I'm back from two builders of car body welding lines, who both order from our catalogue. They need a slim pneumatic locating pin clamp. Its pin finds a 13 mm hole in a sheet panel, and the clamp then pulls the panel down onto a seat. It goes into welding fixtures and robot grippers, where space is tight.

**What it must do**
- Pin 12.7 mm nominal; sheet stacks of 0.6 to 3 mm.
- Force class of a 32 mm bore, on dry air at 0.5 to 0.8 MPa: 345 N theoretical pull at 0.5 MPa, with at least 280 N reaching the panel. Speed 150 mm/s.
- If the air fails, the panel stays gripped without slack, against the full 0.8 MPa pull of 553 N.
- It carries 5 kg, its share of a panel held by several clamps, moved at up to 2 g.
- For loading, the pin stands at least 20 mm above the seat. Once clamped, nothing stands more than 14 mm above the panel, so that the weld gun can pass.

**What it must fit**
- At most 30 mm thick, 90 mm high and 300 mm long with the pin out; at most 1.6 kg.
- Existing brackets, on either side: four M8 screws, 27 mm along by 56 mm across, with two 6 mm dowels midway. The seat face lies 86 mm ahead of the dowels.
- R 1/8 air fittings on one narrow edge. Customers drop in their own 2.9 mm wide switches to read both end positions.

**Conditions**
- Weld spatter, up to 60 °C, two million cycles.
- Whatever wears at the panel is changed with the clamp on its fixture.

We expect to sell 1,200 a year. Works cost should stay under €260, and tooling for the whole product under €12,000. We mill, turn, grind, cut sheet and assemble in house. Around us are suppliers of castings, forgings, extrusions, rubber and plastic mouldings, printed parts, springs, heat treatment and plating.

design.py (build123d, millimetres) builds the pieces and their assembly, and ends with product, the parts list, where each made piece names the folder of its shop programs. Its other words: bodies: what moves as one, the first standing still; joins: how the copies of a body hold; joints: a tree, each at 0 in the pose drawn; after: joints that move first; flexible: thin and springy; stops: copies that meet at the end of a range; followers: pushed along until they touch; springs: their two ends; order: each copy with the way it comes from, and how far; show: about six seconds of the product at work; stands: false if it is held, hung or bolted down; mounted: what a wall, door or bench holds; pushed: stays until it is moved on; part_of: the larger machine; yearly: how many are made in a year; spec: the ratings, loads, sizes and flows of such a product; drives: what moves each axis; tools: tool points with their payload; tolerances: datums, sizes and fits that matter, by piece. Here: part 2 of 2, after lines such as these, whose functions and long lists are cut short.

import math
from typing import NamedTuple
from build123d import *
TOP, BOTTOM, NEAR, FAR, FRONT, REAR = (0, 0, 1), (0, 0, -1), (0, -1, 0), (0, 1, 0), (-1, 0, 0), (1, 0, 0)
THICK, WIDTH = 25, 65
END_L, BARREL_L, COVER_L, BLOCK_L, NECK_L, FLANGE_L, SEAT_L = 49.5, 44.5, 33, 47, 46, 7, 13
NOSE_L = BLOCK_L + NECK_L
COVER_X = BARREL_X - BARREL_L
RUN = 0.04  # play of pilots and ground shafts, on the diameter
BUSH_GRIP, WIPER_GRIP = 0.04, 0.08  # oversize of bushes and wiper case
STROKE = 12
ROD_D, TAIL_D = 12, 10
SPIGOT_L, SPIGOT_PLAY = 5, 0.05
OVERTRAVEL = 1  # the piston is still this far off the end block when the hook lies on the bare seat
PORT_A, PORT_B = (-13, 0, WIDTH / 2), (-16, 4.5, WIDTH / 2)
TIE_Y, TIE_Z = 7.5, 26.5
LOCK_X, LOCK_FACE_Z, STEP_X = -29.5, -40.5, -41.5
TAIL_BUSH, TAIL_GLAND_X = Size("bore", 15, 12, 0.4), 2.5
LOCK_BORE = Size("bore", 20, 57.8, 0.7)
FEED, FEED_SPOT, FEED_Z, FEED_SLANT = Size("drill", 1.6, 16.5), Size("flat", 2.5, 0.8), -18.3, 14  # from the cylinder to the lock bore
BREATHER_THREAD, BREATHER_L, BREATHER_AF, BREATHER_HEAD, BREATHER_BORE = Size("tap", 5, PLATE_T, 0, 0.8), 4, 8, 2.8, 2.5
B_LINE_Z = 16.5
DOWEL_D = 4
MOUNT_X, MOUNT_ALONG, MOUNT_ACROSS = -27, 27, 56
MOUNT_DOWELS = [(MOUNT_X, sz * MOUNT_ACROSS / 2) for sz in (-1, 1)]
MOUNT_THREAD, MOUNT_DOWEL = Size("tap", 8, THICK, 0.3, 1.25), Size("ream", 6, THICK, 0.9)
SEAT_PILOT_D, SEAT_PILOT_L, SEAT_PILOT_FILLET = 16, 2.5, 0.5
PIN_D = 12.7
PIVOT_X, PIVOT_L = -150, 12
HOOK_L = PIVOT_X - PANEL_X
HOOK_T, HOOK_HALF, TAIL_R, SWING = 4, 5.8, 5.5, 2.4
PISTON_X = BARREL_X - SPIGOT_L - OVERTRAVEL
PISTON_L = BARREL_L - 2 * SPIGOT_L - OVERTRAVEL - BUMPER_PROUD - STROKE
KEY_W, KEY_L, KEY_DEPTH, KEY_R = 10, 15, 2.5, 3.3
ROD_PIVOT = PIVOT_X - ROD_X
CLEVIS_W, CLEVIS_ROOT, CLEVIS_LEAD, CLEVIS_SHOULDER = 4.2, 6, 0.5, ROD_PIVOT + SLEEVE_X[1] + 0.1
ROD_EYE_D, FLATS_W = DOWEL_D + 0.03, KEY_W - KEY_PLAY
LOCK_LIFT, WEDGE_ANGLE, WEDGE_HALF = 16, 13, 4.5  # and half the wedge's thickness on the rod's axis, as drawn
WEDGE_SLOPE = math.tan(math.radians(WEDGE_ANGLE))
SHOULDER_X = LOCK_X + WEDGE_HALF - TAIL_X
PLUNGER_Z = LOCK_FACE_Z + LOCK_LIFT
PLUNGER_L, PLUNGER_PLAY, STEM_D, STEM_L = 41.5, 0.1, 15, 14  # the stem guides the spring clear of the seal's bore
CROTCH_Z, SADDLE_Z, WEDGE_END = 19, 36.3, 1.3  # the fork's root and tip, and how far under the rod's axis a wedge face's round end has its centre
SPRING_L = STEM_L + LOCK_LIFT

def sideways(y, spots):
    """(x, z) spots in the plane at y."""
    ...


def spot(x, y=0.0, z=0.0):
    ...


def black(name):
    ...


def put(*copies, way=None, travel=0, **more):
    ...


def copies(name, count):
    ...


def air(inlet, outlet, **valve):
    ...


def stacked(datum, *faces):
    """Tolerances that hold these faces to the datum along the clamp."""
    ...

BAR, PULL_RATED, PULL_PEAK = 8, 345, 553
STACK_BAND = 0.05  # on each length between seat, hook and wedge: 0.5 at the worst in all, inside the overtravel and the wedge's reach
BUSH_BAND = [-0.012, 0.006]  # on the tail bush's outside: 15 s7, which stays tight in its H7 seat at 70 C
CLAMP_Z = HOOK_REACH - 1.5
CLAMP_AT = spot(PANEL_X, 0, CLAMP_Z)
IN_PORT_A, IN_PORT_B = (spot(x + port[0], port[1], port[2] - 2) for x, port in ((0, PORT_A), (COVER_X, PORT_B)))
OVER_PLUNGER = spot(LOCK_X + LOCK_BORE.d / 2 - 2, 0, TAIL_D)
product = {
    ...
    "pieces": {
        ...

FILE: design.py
        "Plate screw, thread lock": black("ISO4762 M3x10"),
        "Breather": {"bought": "flat breather vent M5 with sintered filter", "material": "brass C360", "finish": "brass",
                     "threads": [{"male": True, "d": BREATHER_THREAD.d, "pitch": BREATHER_THREAD.pitch, "from": [0, 0, 0], "to": [0, 0, -BREATHER_L]}]},
        "Label": {"bought": "self-adhesive polyester label 52.5 x 20, blank", "material": "PET", "finish": "white plastic"},
    },
    "bodies": {
        "frame": ["Nose-1"],
        "piston": ["Piston-1", *copies("Piston seal", 2), "Wear band-1", *copies("Magnet", 2), "Piston rod-1", "Rod O-ring-1", "Lock rod-1",
                   "Rod screw, thread lock-1", "Locating pin-1", "Pivot pin-1"],
        "hook": ["Hook-1"],
        "plunger": ["Lock plunger-1", "Plunger bumper-1", "Plunger O-ring-1", "Plunger seal ring-1"],
    },
    "joins": [
        ["Rod bush-1", "Rod cover-1", "press"], ["Wiper-1", "Rod cover-1", "press"], ["Nose dowel-1", "Rod cover-1", "press"],
        *([c, "End block-1", "press"] for c in ("Tail bush-1", "Small ball plug-1", "Large ball plug-1")),
        ["Small ball plug-2", "Barrel-1", "press"], ["Small ball plug-3", "Rod cover-1", "press"],
        *([c, "Rod cover-1", "glue"] for c in copies("Bumper", 2)),
        ["Plunger bumper-1", "Lock plunger-1", "glue"],
        *([c, "Piston-1", "glue"] for c in copies("Magnet", 2)),
        ["Label-1", "Barrel-1", "glue"],
    ],
    "joints": [
        {"name": "lock", "type": "slide", "on": "frame", "moves": "plunger", "at": spot(LOCK_X, 0, PLUNGER_Z + CROTCH_Z), "axis": BOTTOM, "range": [0, LOCK_LIFT]},
        {"name": "stroke", "type": "slide", "on": "frame", "moves": "piston", "at": spot(PISTON_X - PISTON_L / 2), "axis": FRONT, "range": [0, STROKE], "after": {"lock": LOCK_LIFT}},
        {"name": "swing", "type": "hinge", "on": "piston", "moves": "hook", "at": spot(PIVOT_X), "axis": NEAR, "range": [0, SWING]},
    ],
    "stops": [
        {"joint": "lock", "at": 0, "between": ["Lock plunger-1", "Lock rod-1"]},
        {"joint": "lock", "at": LOCK_LIFT, "between": ["Plunger bumper-1", "Side plate-1"]},
        {"joint": "stroke", "at": 0, "between": ["Hook-1", "Seat-1"]},  # when empty; at work the panel lies between them
        {"joint": "stroke", "at": STROKE, "between": ["Piston-1", "Bumper-1"]},
    ],
    "followers": [{"joint": "swing", "between": ["Hook-1", "Cam pin-1"], "pushed": True}],
    "springs": [{"copy": "Lock spring-1", "from": ["frame", spot(LOCK_X, 0, LOCK_FACE_Z)], "to": ["plunger", spot(LOCK_X, 0, LOCK_FACE_Z + SPRING_L)]}],
    # Supply: dry air at 0.5 to 0.8 MPa from the fixture's 5/2 valve; nothing electric is fitted. Rated is at 0.5 MPa and peak at 0.8.
    # The piston pulls with 691 mm2. Port A draws the plunger out with 314 mm2; port B doesn't reach it.
    # A stop dumps the air. The wedge is in already and keeps the hook strained on the panel with no play, unless greased faces let it slip: 13° is too steep for that, and a flatter wedge is still to come.
    # The fixture's exhaust throttles set the speed of the piston, and of the plunger as it sets. They let air in freely, so the jet in port A slows its lift.
    "drives": [
        {"joint": "stroke", "by": ["Barrel-1", "Piston-1"], "rated": PULL_RATED, "peak": PULL_PEAK, "speed": 150, "brake": True},
        {"joint": "lock", "by": ["End block-1", "Lock plunger-1"], "rated": 157, "peak": 251, "speed": 350},  # it has no valve of its own and works on the stroke's air
    ],
    "tools": [{"on": "Hook-1", "at": CLAMP_AT, "payload_kg": 5}],
    # All that slides is greased, and the ball plugs go in with sealant. M5 screws are drawn to 3 N m, M4 to 2 N m and M3 to 1 N m.
    "order": [
        put("End block-1"),
        {"group": "bush", "steps": [put("Tail bush-1"), put("Tail O-ring-1", way=FRONT, travel=6)]},
        put("@bush", way=FRONT, travel=15),
        put("Small ball plug-1", "Large ball plug-1", way=TOP, travel=8),
        put("Jet, thread lock-1", way=TOP, travel=20),
        put("Spigot O-ring-1", way=FRONT, travel=10),
        {"group": "barrel", "steps": [put("Barrel-1"), put("Small ball plug-2", way=TOP, travel=8)]},
        put("@barrel", way=FRONT, travel=15),
        {"group": "piston", "steps": [
            put("Piston-1"),
            put("Magnet-1", way=TOP, travel=10),
            put("Magnet-2", way=BOTTOM, travel=10),
            put("Wear band-1", in_place="wound"),
            put("Piston seal-1", way=REAR, travel=10),
            put("Piston seal-2", way=FRONT, travel=10),
            {"group": "rod", "steps": [put("Piston rod-1"), put("Rod O-ring-1", way=REAR, travel=8)]},
            put("@rod", way=FRONT, travel=15),
            put("Lock rod-1", way=REAR, travel=8),
            put("Rod screw, thread lock-1", way=REAR, travel=65),
        ]},
        put("@piston", way=FRONT, travel=95),
        {"group": "cover", "steps": [
            put("Rod cover-1"),
            put("Rod bush-1", way=REAR, travel=25),  # pressed on a fitting pin, which sizes its bore
            put("Small ball plug-3", way=TOP, travel=8),
            put("Nose dowel-1", way=FRONT, travel=12),
            put("Bumper-1", "Bumper-2", way=REAR, travel=8),
            put("Spigot O-ring-2", way=REAR, travel=10),
            put("Rod seal-1", way=FRONT, travel=15),
            put("Seal washer-1", way=FRONT, travel=10),
            put("Wiper-1", way=FRONT, travel=8),
        ]},
        put("@cover", way=FRONT, travel=75),
        put("Upper tie screw-1", "Tie screw-1", way=FRONT, travel=95),
        put("Nose-1", way=FRONT, travel=40),
        put(*copies("Nose screw", 2), way=FRONT, travel=55),
        put("Blow port plug, thread lock-1", way=TOP, travel=8),
        put("Neck strip-1", way=FRONT, travel=48),
        put("Seat-1", way=FRONT, travel=10),
        put(*copies("Seat screw, thread lock", 4), way=FRONT, travel=30),
        # Pin and hook go in through the seat with the hook out, and are changed the same way
        {"group": "pin", "steps": [put("Locating pin-1"), put("Hook-1", way=TOP, travel=18)]},
        put("@pin", way=FRONT, travel=105),
        put("Pivot plug, nylon patch-2", way=NEAR, travel=10),
        put("Pivot pin-1", way=FAR, travel=22),
        put("Pivot plug, nylon patch-1", way=FAR, travel=10),
        put("Cam pin-1", way=FAR, travel=26),
        put(*copies("Cam pin set screw, thread lock", 2), way=BOTTOM, travel=14),
        {"group": "plunger", "steps": [
            put("Lock plunger-1"),
            put("Plunger O-ring-1", way=BOTTOM, travel=20),
            put("Plunger seal ring-1", way=BOTTOM, travel=20),  # stretched over a cone and sized again
            put("Plunger bumper-1", way=BOTTOM, travel=8),
        ]},
        put("@plunger", way=BOTTOM, travel=62),
        put("Lock spring-1", way=BOTTOM, travel=34),
        put("Side plate-1", way=BOTTOM, travel=20),
        put(*copies("Plate screw, thread lock", 2), "Breather-1", way=BOTTOM, travel=14),
        put("Label-1", way=NEAR, travel=5),
    ],
    "show": [
        {"move": {"lock": LOCK_LIFT}, "seconds": 0.8},
        {"move": {"stroke": STROKE}, "seconds": 2.2},
        {"move": {"stroke": 0}, "seconds": 2.2},
        {"move": {"lock": 0}, "seconds": 0.8},
    ],
    "tolerances": {
        "Nose": {"general": "ISO 2768-mK", "datums": [[MOUNT_X, -THICK / 2, MOUNT_ACROSS / 4], [MOUNT_X, 0, MOUNT_ACROSS / 2], [0, 0, TIE_Z]],
                 "features": [*({"at": p, "d": MOUNT_DOWEL.d, "size": "H7", "position": 0.03} for p in sideways(0, MOUNT_DOWELS)),
                              {"at": [1 - NOSE_L, 0, 0], "d": SEAT_PILOT_D, "size": "H7", "position": 0.05}, {"at": [-NOSE_L, THICK / 2 - 1, 0], "place": STACK_BAND}]},
        "Seat": {"features": [{"at": [-FLANGE_L, 0, 0], "d": PIN_D, "size": "H7", "ra": 0.4}, {"at": [-FLANGE_L - SEAT_L, 0, CLAMP_Z], "place": STACK_BAND}]},
        "Locating pin": {"features": [{"at": [-HOOK_L, (PIN_D - RUN) / 2, 0], "size": "js6", "ra": 0.4}]},
        "Hook": {"datums": [[-HOOK_L, 0, CLAMP_Z]], "features": [{"at": [0, 0, 0], "d": DOWEL_D + RUN, "size": "H7", "position": 2 * STACK_BAND}]},
        "Piston rod": {"datums": [[0, 0, ROD_D / 2 - 0.5]],
                       "features": [{"at": [ROD_PIVOT, CLEVIS_W / 2 + 1, 0], "d": ROD_EYE_D, "size": "H7", "position": 2 * STACK_BAND}]},
        "Piston": stacked([KEY_DEPTH - PISTON_L, 0, KEY_L / 2 - 1], [-KEY_DEPTH, 0, TAIL_D / 2 - 1]),
        "Lock rod": stacked([0, 0, TAIL_D / 2 - 1], [SHOULDER_X + WEDGE_SLOPE, TAIL_D / 2 - 1, -1]),
        "Barrel": stacked([0, THICK / 2 - 1, 0], [-BARREL_L, THICK / 2 - 1, 0]),
        "Rod cover": stacked([0, 0, TIE_Z], [-COVER_L, TIE_Y, TIE_Z]),
        "End block": {"datums": [[-END_L, 0, -TIE_Z]],
                      "features": [{"at": [LOCK_X, 0, PLUNGER_Z], "d": LOCK_BORE.d, "size": "H8", "position": 2 * STACK_BAND, "ra": 0.4}]},
        "Tail bush": {"features": [{"at": [TAIL_BUSH.depth / 2, 0, (TAIL_BUSH.d + BUSH_GRIP) / 2], "size": BUSH_BAND}]},
        "Lock plunger": {"features": [{"at": [0, (LOCK_BORE.d - PLUNGER_PLAY) / 2, SADDLE_Z], "size": "js7"}]},
    },
    "stands": False,
    "mounted": ["Nose-1"],
    "part_of": "car body welding fixture",
    "spec": {
        "grams": 1400,
        "mates": [["End block-1", "G1/8"], ["Rod cover-1", "G1/8"], ["Nose-1", "M8"]],
        "work": [{"drive": "stroke", "by": "fluid", "out": "stroke", "travel": STROKE, "newtons": 280, "rated": PULL_RATED}],
        "loads": [
            {"on": "Hook-1", "newtons": PULL_PEAK, "way": FRONT, "at": CLAMP_AT},
            {"on": "Seat-1", "newtons": PULL_PEAK, "way": REAR, "at": CLAMP_AT},
            *({"in": copy, "bar": BAR} for copy in ("Barrel-1", "End block-1", "Rod cover-1")),
        ],
        "flows": [
            air(IN_PORT_A, OVER_PLUNGER),
            air(IN_PORT_A, spot(PISTON_X + OVERTRAVEL / 2, 0, FEED_Z), open={"lock": LOCK_LIFT}, shut={"lock": 0}),
            air(IN_PORT_B, spot(COVER_X + SPIGOT_L + STROKE / 2, PORT_B[1], B_LINE_Z)),
        ],
    },
}
